**Background**

Refrigeration fitters, plumbers and vehicle mechanics bend soft tube on site, often in a run that is already partly fitted. At 3/4 inch, thin tube kinks when it is bent by hand. They need a two-handed lever tube bender for this one size.

**Goals**

- Make any bend up to 180° on a centre-line radius of 76 mm (3 inch), within 1 mm, because pipe drawings assume it.
- Let the user read the angle on the tool in 15° steps. The finished bend is within 3° of the reading.
- Need no more than 250 N at the hand for the stiffest tube. Fitters carry light oil but do not always use it.
- Take the tube in from the side and let it out the same way, since its ends may be long or already fitted.
- Leave the tube no more than 5 percent out of round, including where the tool holds it.

**Constraints**

- Tube: 19.05 mm outside, wall about 1 mm, in annealed copper, soft brass or aluminium. The flow stress in the bend is up to 220 MPa.
- Where one hand passes the other, at least 20 mm stays free between the surfaces they hold.
- Mass is 3 kg at most, and length 800 mm at most when put away.
- The tool lives in vans and on building sites, with rain, grit and knocks, and must not rust in normal use.
- Volume is 4,000 a year.
- It is a middle-priced trade tool. Cost matters, but not at the expense of a sound bend.

Processes and suppliers are open.

# The design

## What the tube asks of the hand

The tube's plastic modulus is (19.05³ − 17.05³)/6 = 326 mm³. At 220 MPa it bends at 72 N m. With 30 percent for friction in an oiled groove, the lever needs 94 N m.

At 250 N that takes an arm of at least 376 mm. An arm of 436 mm would do with oil, at 216 N, but the stiffest tube bent dry would take about 300 N there, an estimate, which is 131 N m. I put the moving grip's middle 641 mm out, which gives 94/0.641 = 147 N with oil and 131/0.641 = 204 N dry. The fixed grip, 530 mm out, takes 94/0.53 = 177 N with oil and 131/0.53 = 247 N dry. A plain lever is therefore enough with oil. Dry, that rests on the estimate: if a sample takes more than 250 N, the shoe needs rollers or a low-friction liner.

The layout is a grooved wheel with a fixed handle, a hook that holds the tube's tail, and a grooved shoe on a second handle. A link carries the shoe round the wheel.

| Choice | Alternative | Why the alternative loses |
|---|---|---|
| Plain lever | Ratchet drive | The lever already meets 250 N with oil; a ratchet adds teeth, a pawl and a return stroke |
| One link, behind the wheel | Fork with a plate on each side | Wheel, plates and shoe would close a ring round the tube, which must then be threaded in from its end |
| Fixed handle behind the wheel | Handle in the wheel's plane | The handles would meet at about 100° of bend |
| Aluminium wheel, about 0.5 kg | Cast iron, about 1.4 kg | The tool would weigh about 3.8 kg |

## The price of an open front

The shoe presses the tube about 40 mm ahead of the tangent point: 72/0.04 = 1.8 kN, so I take 2 kN in the link. The pull acts in the grooves' plane, 17.5 mm from the middle of the link, and bends it with 35 N m.

In 25 × 8 mm plate, the section across a 12.1 mm hole sees at most 254 MPa from bending and 19 MPa from tension. C45 yields at 340 MPa. In 6 mm plate the bending alone would be 426 MPa, so the link is 8 mm thick.

## Handles that cross

The fixed handle points sideways, so the moving handle starts square to it and passes in front of it on the way to 180°. Its axis starts 36 mm behind the grooves' plane, which lets the link pass. The moving grip starts 586 mm out, so it passes about 10 mm beyond the fixed handle's end. With a moving handle 205 mm shorter the grips would cross about 25 mm apart. That takes one hand's fingers, not both hands' at the same spot, where they could be crushed.

Only the moving handle's bare tube passes the fixed grip. A parallel fixed handle would leave 13.5 mm between them. Leaning it back by 2° opens this to about 31 mm.

The fixed handle is 18 × 3 mm tube. With 177 N at the grip's middle, 505 mm from the socket's mouth, it carries 89 N m and 199 MPa. The stiffest tube bent dry, at about 247 N, would raise this to 278 MPa, so the handle is cold-drawn hard. The moving handle has a 2.5 mm wall and carries 86 N m and 211 MPa, or 294 MPa dry.

## Holding the tail without denting it

The hook lies 42 mm below the start of the bend: 72/0.042 = 1.7 kN, taken as 1.8 kN. A flat lip would press soft copper along a line, so the throat is a 10 mm radius that runs on round the front of the tube.

The band behind the tube is 17 × 6 mm and lies 18.5 mm off the line of pull. That gives 115 MPa in bending and 18 MPa in tension. The tight inner curve raises the total to about 200 MPa, an estimate.

The hook swings back 28°, until its lip is nearly 3 mm behind the tube. Its screw has a 15 mm shoulder sunk 5 mm into the wheel, so the side load does not shear the thread.

## A shoe that lifts off cleanly

The shoe's groove is 8.1 mm deep, less than half the tube, and its sole clears the wheel's rim by 1.8 mm. Behind the pivot the groove follows an arc about the pivot, so opening the shoe does not dig its heel into the tube. A lug on its back closes against the link's edge. Shoe, link and handle then turn as one lever.

## Pivots that cannot be overtightened

Each pivot bolt has a 28 mm journal through a 27 mm thick part, and its shoulder is drawn against the link. The 1 mm left over holds a light wave washer, which presses wheel and shoe back on the link and keeps the grooves in line. The washer strip is 0.3 mm thick. A common heavy wave washer of 1.2 mm or more would lock the pivot, so spares must be the right type.

## Reading the angle

Thirteen cast ticks, 15° apart, are read at a line on the shoe. Springback at 180° is 72 N m × 236 mm/(117 GPa × 2,317 mm⁴) = 3.6°, and I estimate 1.3° of play. The line trails the pivots by 3 mm at a radius of 77 mm, or 2.2°, which is right for 45°. A 180° bend then comes out 2.7° short unless the user pulls a little further.

The link lands on the wheel's lug at 187°, which leaves about 182° in the tube.

Springback opens the radius too. A groove centred on 76.2 mm would release the stiffest copper tube to 76.2 × 180/176.4 = 77.8 mm, 0.8 mm outside the limit. The groove is therefore centred on 75.2 mm, which releases to 75.2 × 180/176.4 = 76.7 mm.

Aluminium, at 70 GPa, would spring back 3.6 × 117/70 = 6.0° at 220 MPa. It then misses three targets: 75.2 × 180/174 = 77.8 mm of radius, 6.0 + 1.3 − 2.2 = 5.1° short of the reading, and 179.5° at the stop. Unless the buyer confirms a softer aluminium, the groove must shrink to about 74.4 mm, the shoe needs a second line, and the stop must move to about 188°, where the outer nut would hit the fixed handle unless the handle's socket moves too.

## Pieces at 4,000 a year

This volume pays for a casting die, a forging die and a grip mould. I do not expect it to pay for blanking dies in 6 and 8 mm plate.

| Piece | Material | Process | What it asks of the shape |
|---|---|---|---|
| Wheel | A356-T6 | Gravity die cast, machined, tumbled, painted | Draft, filleted corners; groove and socket cut from solid, so no slides |
| Shoe | C45 | Drop forged, milled, zinc plated | Parting in the groove's plane, 5° draft, 1 mm stock on pivot faces |
| Link, hook | C45 plate | Laser cut, holes finished, zinc plated | Flat outlines, stock thickness |
| Handles | C45 cold-drawn tube | Sawn, turned, cross-drilled, chrome plated | Stock diameter, one end skimmed 0.1 mm for the bond |
| Pivot bolts, hook screw | C45 hexagon bar | Turned, zinc plated | Stock hexagons |
| Grips | TPE | Injection moulded | Shallow flutes, open mouth for the core |

Bought: two M12 lock nuts, three wave washers and two ISO 8752 spring pins, 4 × 24.

## Order of assembly

1. Bond the fixed handle into the wheel and pin it.
2. Fit the hook, its washer and its screw, with thread locker at 15 N m.
3. Bond and pin the moving handle into the shoe.
4. Bolt the link to the wheel, then the shoe to the link.
5. Push on the grips and make a sample bend.

## Check against the brief

| Target | Verdict |
|---|---|
| Radius 76 mm, within 1 mm | Met in copper by the sum above, 76.7 mm after release for the stiffest tube. Brass, at 110 GPa, comes to 76.8 mm, to be checked on sample bends. Aluminium at 220 MPa misses, at 77.8 mm |
| Bends to 180° | To be tested: about 182° in copper by the sum above, but 179.5° in aluminium at 220 MPa, a miss |
| Within 3° of the reading | To be tested: 2.7° short at 180° in copper by the same sum, but 5.1° in aluminium at 220 MPa, a miss |
| 250 N at the hand | Met with an oiled shoe: 147 N on the moving grip, 177 N on the fixed one. Dry, the stiffest tube takes about 204 N and 247 N by estimate, so close to the limit that it must be bent dry to confirm it |
| Side loading | Met: shoe and hook both swing clear, the hook once the tube is rolled back 6° in the groove |
| 5 percent out of round | To be tested, in the bend and at the hook |
| 20 mm between the hands' surfaces | Met: about 31 mm between the fixed grip and the tube that passes it; the moving grip passes beyond the fixed handle's end |
| 3 kg | Met: 2.9 kg |
| 800 mm | Met: 793 mm with the handles parallel |
| No rust | To be tested, as are knocks and grit in the pivots |
| Middle price | Not costed |

Weak spots, of which I accept the first and the last:

- The offset handle and the hook's lip make the tool about 99 mm deep, so it does not lie flat in a shallow drawer.
- At the 187° stop the outer nut passes the fixed handle by about 0.9 mm, so a bent handle would touch it. A 247 N pull alone bends it about 0.5 mm that way. This stays open: the handle's socket must move further from the wheel's centre.
- There is no adjustable angle stop. The user stops by eye.

design.py (build123d, millimetres) builds the pieces and their assembly, and ends with product, the parts list, where each made piece names the folder of its shop programs. Its other words: bodies: what moves as one, the first standing still; joins: how the copies of a body hold; joints: a tree, each at 0 in the pose drawn; holds_by: the pair that keeps a setting, or hand, or load; loose: taken away before the rest moves; lifted: off the floor for this move; flexible: thin and springy; stops: copies that meet at the end of a range; cables: drawn only; order: each copy with the way it comes from, and how far; show: about six seconds of the product at work; stands: false if it is held, hung or bolted down; prop: only held or worked on; yearly: how many are made in a year; spec: the ratings, loads, sizes and flows of such a product; turn: leaves its place by turning.

FILE: design.py
"""Lever tube bender for 3/4 inch tube, 3 inch bend radius."""
from math import asin, atan2, cos, degrees, hypot, radians, tan

from build123d import *


# Grooves and pivots
TUBE_D, BEND_R, PIVOT_SPACING = 19.05, 75.2, 112  # 3/4 inch tube to ASTM B280; springback opens the bend to 3 inch
GROOVE_R, SHOE_CLEAR = 9.6, 0.3  # both grooves take the 3/4 inch tube, and the shoe's stands off it
HUB = 13.5  # from the grooves' plane to each pivot face
PIVOT_D = 17
WASHER_T, WASHER_FREE, WASHER_GAP, WAVES = 0.3, 1.6, 1, 3  # light wave washers: strip, free and fitted height

# Wheel, about its centre, scale side toward +z
FLAT, RECESS_R, RECESS_FLOOR, NECK_R = 38, 62, 20.5, 15.5
NECK_BLEND, RECESS_CORNER, SEAT_R = 4, 2, 15
WINDOWS, WINDOW_D, WINDOW_CIRCLE, WINDOW_STEP = 4, 29, 40, 60
RELIEF, OUTER_BORDER, INNER_BORDER = 1, 1.5, 2
TICK_R, TICK_STEP, TICK_W, TICK_SHORT, TICK_LONG, TICK_DEPTH = 73.4, 15, 1.5, 5, 9, 0.8
RIM_BACK, WEB, CAST_DRAFT, DIE_DRAFT, CAST_FILLET = 12.5, 4, 3, 2, 2
LUG_DROP, LUG_BACK, LUG_R, LUG_HALF = 30, 36, 15, 25  # solid lug on the back, with the handle's socket
LUG_STEP, STEP_CORNER = 25, 1  # the flat edge is milled back to this step in the lug, which stops the hook both ways
SPLAY = 2  # the fixed handle leans back, so that fingers pass where the handles cross
OVERBEND = 7  # for play and springback; past each end of the scale the link lands on a flat of the lug
PILOT_L, TAPPED_DEPTH, TAP_DRILL_DEPTH = 5, 24.5, 27  # the hook screw's shoulder is a close fit in a counterbore

# Shoe, about its pivot, x along the handle
BOSS_R, HEEL, NOSE, SOLE, HEEL_R, NOSE_R = 16.5, 8, 56, 35, 4, 8
SOCKET_DROP, SOCKET_R = 8, 12.5
BACK_ROUND = (6, 12.5)  # radius along the back, at the boss and at the socket
FACET_FROM, FACET_TO, FACET_SLOPE = (20, -34), (54, -15), 7
PANEL_FROM, PANEL_TO, PANEL_W, PANEL_DEPTH = 20, 53, 10, 1
DIMPLES, DIMPLE_AT, DIMPLE_PITCH, DIMPLE_R, DIMPLE_DEPTH = 3, 39, 9.5, 4, 0.8  # the handle's pin ends in the middle one
INDEX_LAG, INDEX_L, INDEX_DEPTH = 3, 9, 0.6  # the scale is read at this line, which trails the pivots to allow for play and springback
SHOE_HALF, FORGE_DRAFT, FORGE_EDGE, FORGE_STOCK = 12.5, 5, 1.5, 1
HEEL_ARC, LEAD_IN, LEAD_R, LEAD_ARC = 30, 8, 25, 40  # the groove eases off the tube at both ends
STOP_AT, STOP_L, STOP_W, STOP_H = (18, -24), 15, 12, 8  # bears on the link's edge
STOP_CORNER, STOP_ROOT, STOP_STEP = 3, 2, 0.5

# Link
LINK_W = 25
LINK_T, LINK_HOLE, LINK_SINK = 8, 12.1, 13.1

# Hook, about its screw
HOOK_T, EYE_R, BOW_R, BOW_REACH = 6, 13, 23, 97
EYE_D, THROAT_R, SHANK_W, BOW_W, HOOK_BLEND = 15, 10, 20, 17, 10
THROAT_REACH, THROAT_WRAP = 85, 50  # the throat runs on round the front of the 3/4 inch tube and cradles it, so that it does not dent it
CRANK_BACK, CRANK_FRONT = (39, 55), (41, 64)  # where each edge of the shank cranks round behind the tube
LIP_ARC, LIP_W, TIP_R = 20, 7, 3  # beyond the throat the lip follows an arc about the screw and curls no further in
TUBE_ROCK = 6  # the tube is rolled back so far in the groove while the lip swings over it
TAIL_AT, TAIL_R, HOOK_OVER = 15, 5, 1.5  # the tail meets the lug's step just past shut, so that the tube centres the hook

# Shoulder screws
BOLT_AF, BOLT_HEAD, SCREW_AF, SCREW_HEAD = 27, 8, 18, 4.5
BOLT_PLAY, BOLT_M, BOLT_PITCH, BOLT_END, BOLT_THREAD = 0.08, 12, 1.75, 24, 19
SCREW_PLAY, SCREW_M, SCREW_PITCH, SCREW_END = 0.06, 10, 1.5, 17
UNDERCUT_D, UNDERCUT_L, TIP_CHAMFER = 7.8, 3, 1.2  # the undercut has a full radius
NUT_AF, NUT_H, NUT_COLLAR = 18, 10.8, (8.45, 7.2, 3.6)
PIVOT_WASHER, HOOK_WASHER = (17.3, 25), (15.3, 22)  # bore and outside

# Handles and grips
HANDLE_D, FIXED_REACH, MOVING_REACH = 18, 585, 696  # the moving grip passes beyond the fixed handle's end
FIXED_WALL, MOVING_WALL = 3, 2.5  # cold-drawn hard; each to suit its moment
BOND_GAP, SOCKET_DRILL, END_CHAMFER = 0.1, 17.5, 0.8
FIXED_SEAT, MOVING_SEAT, KNURL_L = 40, 38, 30  # bonded slip fits, and a knurl under the grip
PIN_D, PIN_L, PIN_WALL = 4, 24, 0.8  # ISO 8752 spring pin, through the handle and both walls of its socket
FIXED_PIN = 14  # from the handle's end
GRIP_L, GRIP_D, GRIP_WAIST, GRIP_COLLAR = 110, 27, 23.5, 24.5
MOUTH_L, CAP_L, SWELL_L, MOUTH_R, CAP_R = 9, 13, 20, 1, 3
RINGS, RING_PITCH, RING_R = 3, 2, 0.5
FLUTES, FLUTE_R, FLUTE_DEPTH = 14, 4, 0.8
GRIP_BORE, GRIP_END = 17.2, 4

BEND, TUBE_TAIL, TUBE_LEG = 108.5, 187, 258
TUBE_WALL = 1

JOURNAL_L, SHOULDER_L = 2 * HUB + WASHER_GAP, HOOK_T + WASHER_GAP + PILOT_L
GROOVE_DROP = PIVOT_SPACING - BEND_R - SHOE_CLEAR
FIXED_START, MOVING_START = LUG_HALF - FIXED_SEAT, NOSE - MOVING_SEAT
FIXED_L, MOVING_L = FIXED_REACH - GRIP_END - FIXED_START, MOVING_REACH - GRIP_END - MOVING_START
LUG_SOCKET, SHOE_SOCKET, MOVING_PIN = FIXED_SEAT + 1, MOVING_SEAT + 1, DIMPLE_AT - MOVING_START
UNDERSIDE = Plane((0, -FLAT, 0), x_dir=(1, 0, 0), z_dir=(0, 1, 0))
LUG = Pos(0, -LUG_DROP, -LUG_BACK) * Rot(0, 90 + SPLAY, 0)
LUG_MOUTH = Plane(LUG * Pos(0, 0, LUG_HALF) * Rot(180, 0, 0))
LUG_PIN = LUG * Pos(0, 0, FIXED_START + FIXED_PIN) * Rot(90, 0, 0)
SHOE_MOUTH = Plane((NOSE, -SOCKET_DROP, 0), x_dir=(0, 1, 0), z_dir=(-1, 0, 0))
SHOE_PIN = (DIMPLE_AT, -SOCKET_DROP)


def slope(angle):
    return tan(radians(angle))


def socket(depth, drill_depth):
    """A handle's socket along +z, drilled with a 118 degree point and reamed."""
    drill = SOCKET_DRILL / 2
    with BuildPart() as hole:
        with BuildSketch(Plane.XZ):
            Polygon((0, -1), (drill, -1), (drill, drill_depth), (0, drill_depth + drill / slope(59)), align=None)
            Polygon((0, -1), (HANDLE_D / 2, -1), (HANDLE_D / 2, depth), (0, depth), align=None)
        revolve(axis=Axis.Z)
    return hole.part


def d_shape(radius, flat):
    with BuildSketch() as shape:
        Circle(radius)
        split(bisect_by=Plane.XZ.offset(flat), keep=Keep.BOTTOM)
    return shape.sketch


def recess_outline(grow=0):
    """The sunk web: a D, less the hub and its neck."""
    with BuildSketch() as shape:
        add(d_shape(RECESS_R + grow, RECESS_FLOOR + grow))
        with Locations((0, -FLAT / 2)):
            SlotCenterToCenter(FLAT, 2 * (NECK_R - grow), rotation=90, mode=Mode.SUBTRACT)
        left, *at_neck, right = shape.vertices().group_by(Axis.Y)[0].sort_by(Axis.X)
        fillet(at_neck, NECK_BLEND + grow)
        fillet([left, right], RECESS_CORNER)
    return shape.sketch


def wheel_blank():
    """The wheel before its groove, flat edge and holes are cut."""
    with BuildPart() as recess:
        extrude(Plane.XY.offset(HUB) * recess_outline(), amount=WEB / 2 - HUB, taper=CAST_DRAFT)
        fillet(recess.edges().group_by(Axis.Z)[0], CAST_FILLET)
    with BuildPart() as lug:
        with BuildSketch(Plane.YZ):
            with BuildLine():
                barrel = CenterArc((-LUG_DROP, -LUG_BACK), LUG_R, 180 + CAST_DRAFT, 180 - 2 * CAST_DRAFT)
                foot = PolarLine(barrel @ 0, LUG_BACK - RIM_BACK + LUG_R * slope(CAST_DRAFT), 90 + CAST_DRAFT, length_mode=LengthMode.VERTICAL)
                flank = PolarLine(barrel @ 1, LUG_BACK, 90 - CAST_DRAFT)
                Polyline(flank @ 1, (-LUG_DROP, (flank @ 1).Y), (-LUG_DROP, (foot @ 1).Y), foot @ 1)
            make_face()
        extrude(amount=2 * LUG_HALF, dir=(1, 0, 0))
        split(bisect_by=LUG_MOUTH)
        split(bisect_by=Plane(Rot(0, 0, -OVERBEND) * Pos(0, -LINK_W / 2, -HUB) * Rot(90 - DIE_DRAFT, 0, 0)))
        mirror(about=Plane.YZ)
    with BuildPart() as wheel:
        extrude(Plane.XY.offset(HUB) * d_shape(BEND_R, FLAT), amount=-HUB - RIM_BACK)
        with BuildSketch(Plane.XY.offset(HUB)):  # the scale band lies between raised borders
            add(d_shape(BEND_R - OUTER_BORDER, FLAT - OUTER_BORDER))
            add(recess_outline(INNER_BORDER), mode=Mode.SUBTRACT)
            Circle(SEAT_R, mode=Mode.SUBTRACT)
        extrude(amount=-RELIEF, mode=Mode.SUBTRACT)
        with BuildSketch(Plane.XY.offset(HUB)):
            for angle in range(0, 181, TICK_STEP):
                with PolarLocations(TICK_R, 1, angle):
                    Rectangle(TICK_SHORT if angle % 45 else TICK_LONG, TICK_W, align=(Align.MAX, Align.CENTER))
        extrude(amount=-RELIEF - TICK_DEPTH, mode=Mode.SUBTRACT)
        add([recess.part, recess.part.mirror(Plane.XY)], mode=Mode.SUBTRACT)
        with PolarLocations(WINDOW_CIRCLE, WINDOWS, 0, WINDOWS * WINDOW_STEP):
            Cone(WINDOW_D / 2, WINDOW_D / 2 + WEB * slope(CAST_DRAFT), WEB, mode=Mode.SUBTRACT)
        Cylinder(LINK_W / 2, 2 * HUB)  # the link runs on this pad
        add(lug.part)
        fillet(wheel.edges(Select.NEW).filter_by(lambda edge: abs(edge.center().X) > NECK_R and edge.center().Y > -FLAT + 1), CAST_FILLET)
    return wheel.part


def make_wheel():
    with BuildPart() as wheel:
        add(wheel_blank())
        Torus(BEND_R, GROOVE_R, rotation=(0, 0, -90), mode=Mode.SUBTRACT)
        Hole(PIVOT_D / 2)
        with BuildSketch(Plane.YZ):
            with Locations((-FLAT - LUG_R / 2, 0)):
                RectangleRounded(LUG_R, 2 * LUG_STEP, STEP_CORNER)
        extrude(amount=BEND_R, both=True, mode=Mode.SUBTRACT)
        for d, depth in (EYE_D, PILOT_L), (SCREW_M, TAPPED_DEPTH), (SCREW_M - SCREW_PITCH, TAP_DRILL_DEPTH):
            with BuildSketch(UNDERSIDE):
                Circle(d / 2)
            extrude(amount=depth, mode=Mode.SUBTRACT)
        add(LUG_MOUTH * socket(LUG_SOCKET, LUG_SOCKET), mode=Mode.SUBTRACT)
        with Locations(LUG_PIN):
            Cylinder(PIN_D / 2, 2 * LUG_R + 2, mode=Mode.SUBTRACT)
    return wheel.part


def shoe_blank():
    """The shoe as forged, parted in the groove's plane."""
    with BuildPart() as back:  # its round grows from the boss to the socket
        high = SHOE_HALF + 0.4
        for x, top, radius in zip((0, NOSE), (BOSS_R - 0.5, SOCKET_R - SOCKET_DROP), BACK_ROUND):
            with BuildSketch(Plane.YZ.offset(x)) as section:
                Polygon((top, 0), (top - high * slope(FORGE_DRAFT), high), (-2 * SOLE, high), (-2 * SOLE, 0), align=None)
                fillet(section.vertices().group_by(Axis.Y)[-1].sort_by(Axis.X)[-1], radius)
        loft(ruled=True)
        extrude(back.faces().sort_by(Axis.X)[0], amount=BOSS_R)
    with BuildPart() as boss:
        with BuildSketch():
            Circle(BOSS_R)
        extrude(amount=HUB + FORGE_STOCK, taper=FORGE_DRAFT)
        fillet(boss.edges().sort_by(Axis.Z)[-1], FORGE_EDGE)
    with BuildPart() as stop:
        with BuildSketch(Plane.XY.offset(FORGE_EDGE - SHOE_HALF)):
            with Locations(STOP_AT):
                RectangleRounded(STOP_L, STOP_W, STOP_CORNER)
        extrude(amount=-FORGE_EDGE - STOP_H, taper=FORGE_DRAFT)
        fillet(stop.edges().group_by(Axis.Z)[0], FORGE_EDGE)
    facet = Plane((*FACET_FROM, SHOE_HALF), x_dir=Vector(FACET_TO) - Vector(FACET_FROM), z_dir=(0, 0, 1)) * Rot(FACET_SLOPE, 0, 0)
    with BuildPart() as shoe:
        with BuildSketch() as outline:
            Polygon((-HEEL, -SOLE), (NOSE, -SOLE), (NOSE, 2 * BOSS_R), (0, BOSS_R - 1), (1 - BOSS_R, 0), align=None)
            fillet(outline.vertices().sort_by_distance((-HEEL, -SOLE, 0))[0], HEEL_R)
            fillet(outline.vertices().sort_by_distance((NOSE, -SOLE, 0))[0], NOSE_R)
        extrude(amount=SHOE_HALF, taper=FORGE_DRAFT)
        split(bisect_by=Plane(facet), keep=Keep.BOTTOM)
        cheek, bevel = shoe.faces().filter_by(lambda face: face.normal_at().Z > 0.9)
        fillet(set(cheek.edges()) ^ set(bevel.edges()), FORGE_EDGE)
        add(back.part, mode=Mode.INTERSECT)
        add(boss.part)
        mirror(about=Plane.XY)
        add(stop.part)
        fillet(shoe.edges(Select.NEW), STOP_ROOT)
        with BuildSketch(Plane.XY.offset(SHOE_HALF)):
            with Locations(((PANEL_FROM + PANEL_TO) / 2, -SOCKET_DROP)):
                RectangleRounded(PANEL_TO - PANEL_FROM, PANEL_W, 2)
        extrude(amount=-PANEL_DEPTH, taper=30, mode=Mode.SUBTRACT)
        with Locations((DIMPLE_AT, -SOCKET_DROP, SHOE_HALF - PANEL_DEPTH - DIMPLE_DEPTH + DIMPLE_R)):
            with GridLocations(DIMPLE_PITCH, 0, DIMPLES, 1):
                Sphere(DIMPLE_R, rotation=(-90, 0, 0), mode=Mode.SUBTRACT)
    return shoe.part


def make_shoe():
    with BuildPart() as shoe:
        add(shoe_blank())
        with BuildSketch(Plane.XY.offset(HUB), -Plane.XY.offset(-HUB)):  # the pivot faces
            Circle(BOSS_R)
        extrude(amount=FORGE_STOCK, mode=Mode.SUBTRACT)
        with Locations((0, STOP_AT[1], -SHOE_HALF - STOP_STEP - STOP_H / 2)):  # the stop's face
            Box(LINK_W, STOP_W + STOP_ROOT, STOP_H, mode=Mode.SUBTRACT)
        with BuildLine() as path:  # the tube's groove
            CenterArc((0, 0), GROOVE_DROP, -90 - HEEL_ARC, HEEL_ARC)
            Line((0, -GROOVE_DROP), (NOSE - LEAD_IN, -GROOVE_DROP))
            CenterArc((NOSE - LEAD_IN, LEAD_R - GROOVE_DROP), LEAD_R, -90, LEAD_ARC)
        with BuildSketch(Plane(path.line @ 0, z_dir=path.line % 0)):
            Circle(GROOVE_R)
        sweep(mode=Mode.SUBTRACT)
        Hole(PIVOT_D / 2)
        add(SHOE_MOUTH * socket(SHOE_SOCKET, SHOE_SOCKET + 0.5), mode=Mode.SUBTRACT)
        with Locations(SHOE_PIN):
            Hole(PIN_D / 2)
        with BuildSketch(Plane.XY.offset(SHOE_HALF - INDEX_DEPTH)):  # the index line
            with Locations((-INDEX_LAG, -SOLE)):
                SlotCenterToCenter(2 * INDEX_L, 0.1, rotation=90)
        extrude(amount=2 * INDEX_DEPTH, taper=-45, mode=Mode.SUBTRACT)
    return shoe.part


def make_link():
    with BuildPart() as link:
        with BuildSketch():
            with Locations((0, PIVOT_SPACING / 2)):
                SlotCenterToCenter(PIVOT_SPACING, LINK_W, rotation=90)
        extrude(amount=LINK_T)
        with Locations((0, 0, LINK_T), (0, PIVOT_SPACING, LINK_T)):
            CounterSinkHole(LINK_HOLE / 2, LINK_SINK / 2, counter_sink_angle=90)
    return link.part


def make_hook():
    """A J that passes behind the tube, round its outside, and ends in front of it."""
    half, tail = SHANK_W / 2, Vector(TAIL_AT, LUG_STEP - TAIL_R).rotate(Axis.Z, -HOOK_OVER)
    throat, crown = Vector(THROAT_R - THROAT_REACH, THROAT_R), Vector(BOW_R - BOW_REACH, THROAT_R + BOW_W)
    brow = Vector(throat.X, 0) + Vector(-THROAT_R, 0).rotate(Axis.Z, THROAT_WRAP)
    lip, tip = (Vector(-radius, 0).rotate(Axis.Z, LIP_ARC) for radius in (brow.length, brow.length + LIP_W))
    with BuildPart() as hook:
        with BuildSketch() as outline:
            with BuildLine():
                FilletPolyline((0, half), (-CRANK_BACK[0], half), (-CRANK_BACK[1], crown.Y), crown, radius=HOOK_BLEND)
                bow = JernArc(crown, (-1, 0), BOW_R, 90)
                TangentArc(bow @ 1, tip, tangent=bow % 1)
                Line(tip, lip)
                RadiusArc(lip, brow, brow.length)
                RadiusArc(brow, throat, THROAT_R)
                FilletPolyline(throat, (-CRANK_FRONT[1], THROAT_R), (-CRANK_FRONT[0], -half), (0, -half), radius=HOOK_BLEND)
                Line((0, -half), (0, half))
            make_face()
            fillet(outline.vertices().sort_by_distance(lip)[:3], TIP_R)
            Circle(EYE_R)
            SlotCenterPoint(tail / 2, tail, 2 * TAIL_R)
            fillet(outline.vertices().filter_by(lambda corner: abs(corner.Y) > 1 and Vector(corner).length < EYE_R + 1), TIP_R)
        extrude(amount=HOOK_T)
        Hole(EYE_D / 2)
    return hook.part


def hexagon(across, height, both=False):
    """A hexagon on z = 0, its corners chamfered at 30 degrees on top, or on both faces."""
    inner, outer = across / 2, across * 0.6
    drop = (outer - inner) * slope(30)
    with BuildPart() as head:
        with BuildSketch(Plane.XZ):
            Polygon((0, 0), (inner, 0), (outer, drop if both else 0), (outer, height - drop), (inner, height), (0, height), align=None)
        revolve(axis=Axis.Z)
        with BuildSketch():
            RegularPolygon(inner, 6, major_radius=False)
        extrude(amount=height, mode=Mode.INTERSECT)
    return head.part


def shoulder_screw(across, head, steps):
    """A hexagon head on z = 0, and below it a shank of (diameter, length) steps."""
    with BuildPart() as screw:
        add(hexagon(across, head))
        for d, length in steps:
            with BuildSketch(Plane.XY.offset(screw.part.bounding_box().min.Z)):
                Circle(d / 2)
            extrude(amount=-length)
        chamfer(screw.edges().sort_by(Axis.Z)[0], TIP_CHAMFER)
    return screw.part


def make_pivot_bolt():
    return shoulder_screw(BOLT_AF, BOLT_HEAD, [(PIVOT_D - BOLT_PLAY, JOURNAL_L), (BOLT_M, BOLT_END)])


def make_hook_screw():
    with BuildPart() as screw:
        add(shoulder_screw(SCREW_AF, SCREW_HEAD, [(EYE_D - SCREW_PLAY, SHOULDER_L), (SCREW_M, SCREW_END)]))
        with BuildSketch(Plane.XZ):
            with Locations(((UNDERCUT_D + UNDERCUT_L) / 2, -SHOULDER_L - UNDERCUT_L / 2)):
                Circle(UNDERCUT_L / 2)
        revolve(axis=Axis.Z, mode=Mode.SUBTRACT)
    return screw.part


def handle(length, wall, seat, pin_at):
    """A cold-drawn tube along z; its lower end is skimmed for the bond and cross-drilled."""
    with BuildPart() as tube:
        with BuildSketch():
            Circle((HANDLE_D - BOND_GAP) / 2)
        extrude(amount=seat + 1)
        with BuildSketch(Plane.XY.offset(seat + 1)):
            Circle(HANDLE_D / 2)
        extrude(amount=length - seat - 1)
        rims = tube.edges().filter_by(GeomType.CIRCLE).sort_by(Axis.Z)
        chamfer([rims[0], rims[-1]], END_CHAMFER)
        Hole(HANDLE_D / 2 - wall)
        with Locations((0, 0, pin_at)):
            Cylinder(PIN_D / 2, HANDLE_D, rotation=(0, 90, 0), mode=Mode.SUBTRACT)
    return tube.part


def make_fixed_handle():
    return handle(FIXED_L, FIXED_WALL, FIXED_SEAT, FIXED_PIN)


def make_moving_handle():
    return handle(MOVING_L, MOVING_WALL, MOVING_SEAT, MOVING_PIN)


def make_grip():
    collar, waist, barrel, bore = GRIP_COLLAR / 2, GRIP_WAIST / 2, GRIP_D / 2, GRIP_BORE / 2
    near, far, floor = MOUTH_L, GRIP_L - CAP_L, GRIP_L - GRIP_END
    with BuildPart() as grip:
        with BuildSketch(Plane.XZ) as profile:
            with BuildLine():
                Polyline((waist, near), (collar, 0), (bore, 0), (bore, floor), (0, floor), (0, GRIP_L), (collar, GRIP_L), (waist, far))
                TangentArc((barrel, near + SWELL_L), (waist, near), tangent=(0, -1))
                Line((barrel, near + SWELL_L), (barrel, far - SWELL_L))
                TangentArc((barrel, far - SWELL_L), (waist, far), tangent=(0, 1))
            make_face()
            fillet(profile.vertices().group_by(Axis.Y)[-1].sort_by(Axis.X)[-1], CAP_R)
            fillet(profile.vertices().group_by(Axis.Y)[0].sort_by(Axis.X)[-1], MOUTH_R)
            with Locations((collar - 0.2, near - 2 * RING_PITCH), (collar - 0.2, far + 2 * RING_PITCH)):
                with GridLocations(0, RING_PITCH, 1, RINGS):
                    Circle(RING_R, mode=Mode.SUBTRACT)
        revolve(axis=Axis.Z)
        with Locations((0, 0, (near + far) / 2)):
            with PolarLocations(barrel - FLUTE_DEPTH + FLUTE_R, FLUTES, 180 / FLUTES):
                Cylinder(FLUTE_R, far - near, mode=Mode.SUBTRACT)
    return grip.part


def make_nut():
    with BuildPart() as nut:
        add(hexagon(NUT_AF, NUT_H, both=True))
        with Locations((0, 0, NUT_H)):
            Cone(*NUT_COLLAR, align=(Align.CENTER, Align.CENTER, Align.MIN))
        Hole(BOLT_M / 2)
    return nut.part


def make_ring(bore, outside, height):
    with BuildPart() as ring:
        with BuildSketch():
            Circle(outside / 2)
            Circle(bore / 2, mode=Mode.SUBTRACT)
        extrude(amount=height)
    return ring.part


def make_wave_washer(bore, outside):
    """As fitted: its crests touch z = 0 and the top of its gap."""
    rise = (WASHER_GAP - WASHER_T) / 2
    with BuildPart() as washer:
        with BuildLine() as rims:
            for d in bore, outside:
                Spline([Vector(d / 2, 0, rise * (1 - cos(radians(WAVES * a)))).rotate(Axis.Z, a) for a in range(0, 360, 10)], periodic=True)
        extrude(Face.make_surface_from_curves(*rims.edges()), amount=WASHER_T, dir=(0, 0, 1))
    return washer.part

# Places; the scale faces -y
WHEEL = Pos(0, 0, TUBE_TAIL) * Rot(90, 0, 0)
LINK = WHEEL * Rot(0, 0, 90 - BEND)
SHOE = LINK * Pos(0, PIVOT_SPACING, 0)
HOOK = Pos(0, 0, TUBE_TAIL - FLAT - WASHER_GAP - HOOK_T)
FIXED = WHEEL * LUG
MOVING = SHOE * Pos(0, -SOCKET_DROP, 0) * Rot(0, 90, 0)

if __name__ == "__main__":
    bolt, nut, washer = make_pivot_bolt(), make_nut(), make_wave_washer(*PIVOT_WASHER)
    grip, pin = make_grip(), make_ring(PIN_D - 2 * PIN_WALL, PIN_D, PIN_L)
    assembly = Compound(children=[
        WHEEL * make_wheel(),  # Wheel-1
        FIXED * Pos(0, 0, FIXED_START) * Rot(0, 0, 90) * make_fixed_handle(),  # Fixed handle-1
        FIXED * Pos(0, 0, FIXED_REACH - GRIP_L) * grip,  # Grip-1
        WHEEL * LUG_PIN * Pos(0, 0, -PIN_L / 2) * pin,  # Handle pin-1
        HOOK * make_hook(),  # Hook-1
        HOOK * Pos(0, 0, HOOK_T) * make_wave_washer(*HOOK_WASHER),  # Hook washer-1
        HOOK * Rot(180, 0, 30) * make_hook_screw(),  # Hook screw-1
        LINK * Pos(0, 0, -HUB - LINK_T) * make_link(),  # Link-1
        *[place * Pos(0, 0, HUB + WASHER_GAP) * Rot(0, 0, BEND) * bolt for place in (LINK, SHOE)],  # Pivot bolt
        *[place * Pos(0, 0, HUB) * washer for place in (LINK, SHOE)],  # Pivot washer
        *[place * Pos(0, 0, -HUB - LINK_T) * Rot(180, 0, 90) * nut for place in (LINK, SHOE)],  # Pivot nut
        SHOE * make_shoe(),  # Shoe-1
        MOVING * Pos(0, 0, MOVING_START) * make_moving_handle(),  # Moving handle-1
        MOVING * Pos(0, 0, MOVING_REACH - GRIP_L) * grip,  # Grip-2
        SHOE * Pos(*SHOE_PIN, -SHOE_HALF) * pin,  # Handle pin-2
        Pos(-BEND_R, 0, 0) * make_ring(TUBE_D - 2 * TUBE_WALL, TUBE_D, TUBE_TAIL),  # Tube-1
    ])


def point(place, *local):
    return list((place * Pos(*local)).position)


def swing(x, y, half_width):
    """Degrees that a bar turns about the origin, off the x axis, until its edge meets the corner (x, y)."""
    return degrees(atan2(y, x) - asin(half_width / hypot(x, y)))


# The open hook ends against the corner of the lug's step, and the open lever against the wheel
HOOK_BACK = swing(LUG_HALF + (LUG_BACK - LUG_STEP) * slope(SPLAY), LUG_STEP, SHANK_W / 2)
WIDE_OPEN = 231.6
ALONG, SPLAYED = list(Plane(MOVING).z_dir), list(Plane(FIXED).z_dir)
FRONT, BACK, BELOW = [0, -1, 0], [0, 1, 0], [0, 0, -1]
WAVE_WASHER = f"wave spring washer {{}} x {{}} x {WASHER_T}, {WAVES} waves, free height {WASHER_FREE}"

product = {
    "name": "Lever tube bender, 3/4 inch",
    "yearly": 4000,
    "pieces": {
        "Wheel": {"folder": "wheel", "material": "aluminium A356", "finish": "black paint",
                  "threads": [{"male": False, "d": SCREW_M, "pitch": SCREW_PITCH, "from": [0, PILOT_L - FLAT, 0], "to": [0, TAPPED_DEPTH - FLAT, 0]}]},
        "Shoe": {"folder": "shoe", "material": "steel C45", "finish": "zinc steel"},
        "Link": {"folder": "link", "material": "steel C45", "finish": "zinc steel"},
        "Hook": {"folder": "hook", "material": "steel C45", "finish": "zinc steel"},
        "Fixed handle": {"folder": "fixed_handle", "material": "steel C45", "finish": "chrome"},
        "Moving handle": {"folder": "moving_handle", "material": "steel C45", "finish": "chrome"},
        "Grip": {"folder": "grip", "material": "TPE", "finish": "black plastic"},
        "Pivot bolt": {"folder": "pivot_bolt", "material": "steel C45", "finish": "zinc steel",
                       "threads": [{"male": True, "d": BOLT_M, "pitch": BOLT_PITCH, "from": [0, 0, BOLT_THREAD - BOLT_END - JOURNAL_L], "to": [0, 0, -BOLT_END - JOURNAL_L]}]},
        "Hook screw": {"folder": "hook_screw", "material": "steel C45", "finish": "zinc steel",
                       "threads": [{"male": True, "d": SCREW_M, "pitch": SCREW_PITCH, "from": [0, 0, -UNDERCUT_L - SHOULDER_L], "to": [0, 0, -SCREW_END - SHOULDER_L]}]},
        "Pivot nut": {"bought": "ISO7040 M12"},
        "Pivot washer": {"bought": WAVE_WASHER.format(*PIVOT_WASHER), "material": "spring steel", "finish": "blackened steel", "flexible": True},
        "Hook washer": {"bought": WAVE_WASHER.format(*HOOK_WASHER), "material": "spring steel", "finish": "blackened steel", "flexible": True},
        "Handle pin": {"bought": f"spring pin ISO 8752 {PIN_D} x {PIN_L}", "material": "spring steel", "finish": "zinc steel"},
        "Tube": {"bought": "soft brass tube 3/4 inch x 1", "material": "brass C260", "finish": "brass", "prop": True},
    },
    "bodies": {
        "frame": ["Wheel-1"],
        "link": ["Link-1", "Pivot bolt-1", "Pivot bolt-2", "Pivot washer-1", "Pivot washer-2", "Pivot nut-1", "Pivot nut-2"],
        "lever": ["Shoe-1", "Moving handle-1", "Handle pin-2", "Grip-2"],
        "hook": ["Hook-1"],
        "work": ["Tube-1"],
    },
    "joins": [
        # Each handle slides into retaining compound, is turned until the holes line up, and is pinned
        ["Fixed handle-1", "Wheel-1", "glue"], ["Handle pin-1", "Wheel-1", "press"], ["Grip-1", "Fixed handle-1", "press"],
        ["Moving handle-1", "Shoe-1", "glue"], ["Handle pin-2", "Shoe-1", "press"], ["Grip-2", "Moving handle-1", "press"],
        ["Hook screw-1", "Wheel-1", "glue"],  # 15 N m and thread locker, since the hook turns on this screw
    ],
    "joints": [
        {"name": "bend", "type": "hinge", "on": "frame", "moves": "link", "at": point(WHEEL, 0, 0, 0), "axis": BACK,
         "range": [-OVERBEND - BEND, 180 + OVERBEND - BEND], "holds_by": "hand", "lifted": True},
        {"name": "open", "type": "hinge", "on": "link", "moves": "lever", "at": point(SHOE, 0, 0, 0), "axis": FRONT,
         "range": [0, WIDE_OPEN], "holds_by": "hand", "lifted": True},
        {"name": "hook", "type": "hinge", "on": "frame", "moves": "hook", "at": point(HOOK, 0, 0, 0), "axis": [0, 0, 1],
         "range": [-HOOK_BACK, HOOK_OVER], "holds_by": ["Hook washer-1", "Hook-1"]},
        # A straight tube slides to its mark through the shut hook; a bent one is rolled back out of the throat, and lifted out once shoe and hook are swung back
        {"name": "tube", "type": "turn-slide", "on": "frame", "moves": "work", "at": point(WHEEL, 0, 0, 0), "axis": BELOW, "about": BACK,
         "range": {"slide": [0, TUBE_TAIL], "turn": [-TUBE_ROCK, 0]}, "loose": True},
    ],
    "stops": [
        {"joint": "bend", "at": -OVERBEND - BEND, "between": ["Link-1", "Wheel-1"]},
        {"joint": "bend", "at": 180 + OVERBEND - BEND, "between": ["Link-1", "Wheel-1"]},
        {"joint": "open", "at": 0, "between": ["Shoe-1", "Link-1"]},
        {"joint": "open", "at": WIDE_OPEN, "between": ["Shoe-1", "Wheel-1"]},
        {"joint": "hook", "at": -HOOK_BACK, "between": ["Hook-1", "Wheel-1"]},
        {"joint": "hook", "at": HOOK_OVER, "between": ["Hook-1", "Wheel-1"]},
    ],
    "cables": [{"d": TUBE_D, "finish": "brass", "through": [
        ["work", point(WHEEL, -BEND_R, 0, 0), [0, 0, 1]],
        ["link", point(LINK, 0, BEND_R, 0), ALONG],
        ["link", point(LINK, TUBE_LEG, BEND_R, 0), ALONG]]}],
    "order": [
        {"put": ["Wheel-1"]},
        {"put": ["Fixed handle-1"], "from": SPLAYED, "travel": 100},
        {"put": ["Handle pin-1"], "from": BELOW, "travel": 30},
        {"put": ["Hook washer-1"], "from": BELOW, "travel": 20},
        {"put": ["Hook-1"], "from": BELOW, "travel": 20},
        {"put": ["Hook screw-1"], "from": BELOW, "travel": 35},
        {"group": "lever", "steps": [
            {"put": ["Shoe-1"]},
            {"put": ["Moving handle-1"], "from": ALONG, "travel": 45},
            {"put": ["Handle pin-2"], "from": BACK, "travel": 30}]},
        {"put": ["Link-1"], "from": BACK, "travel": 40},
        {"put": ["Pivot washer-1"], "from": FRONT, "travel": 20},
        {"put": ["Pivot bolt-1"], "from": FRONT, "travel": 55},
        {"put": ["Pivot nut-1"], "from": BACK, "travel": 30},
        {"put": ["@lever"], "from": FRONT, "travel": 50},
        {"put": ["Pivot washer-2"], "from": FRONT, "travel": 20},
        {"put": ["Pivot bolt-2"], "from": FRONT, "travel": 55},
        {"put": ["Pivot nut-2"], "from": BACK, "travel": 30},
        {"put": ["Grip-1"], "from": SPLAYED, "travel": GRIP_L + 10},
        {"put": ["Grip-2"], "from": ALONG, "travel": GRIP_L + 10},
        {"put": ["Tube-1"], "from": BELOW, "travel": TUBE_TAIL},
    ],
    "show": [
        {"move": {"bend": 1 - TUBE_ROCK - BEND, "tube.turn": -TUBE_ROCK}, "seconds": 1},
        {"move": {"open": 45, "hook": -HOOK_BACK}, "seconds": 0.8},
        {"move": {"hook": 0}, "seconds": 0.6},
        {"move": {"open": 0, "bend": 1 - BEND, "tube.turn": 0}, "seconds": 0.6},
        {"move": {"bend": 120 - BEND}, "seconds": 3.2},
    ],
    "stands": False,
    # A 19 x 1 annealed copper tube takes up to 72 N m, and 94 N m with the friction of the shoe's polished, oiled groove
    "spec": {"grams": 2900, "loads": [
        {"joint": "bend", "newtons": 147},
        {"on": "Hook-1", "newtons": 1800, "way": [-1, 0, 0], "at": point(HOOK, -THROAT_REACH, 0, HOOK_T / 2)}]},
}
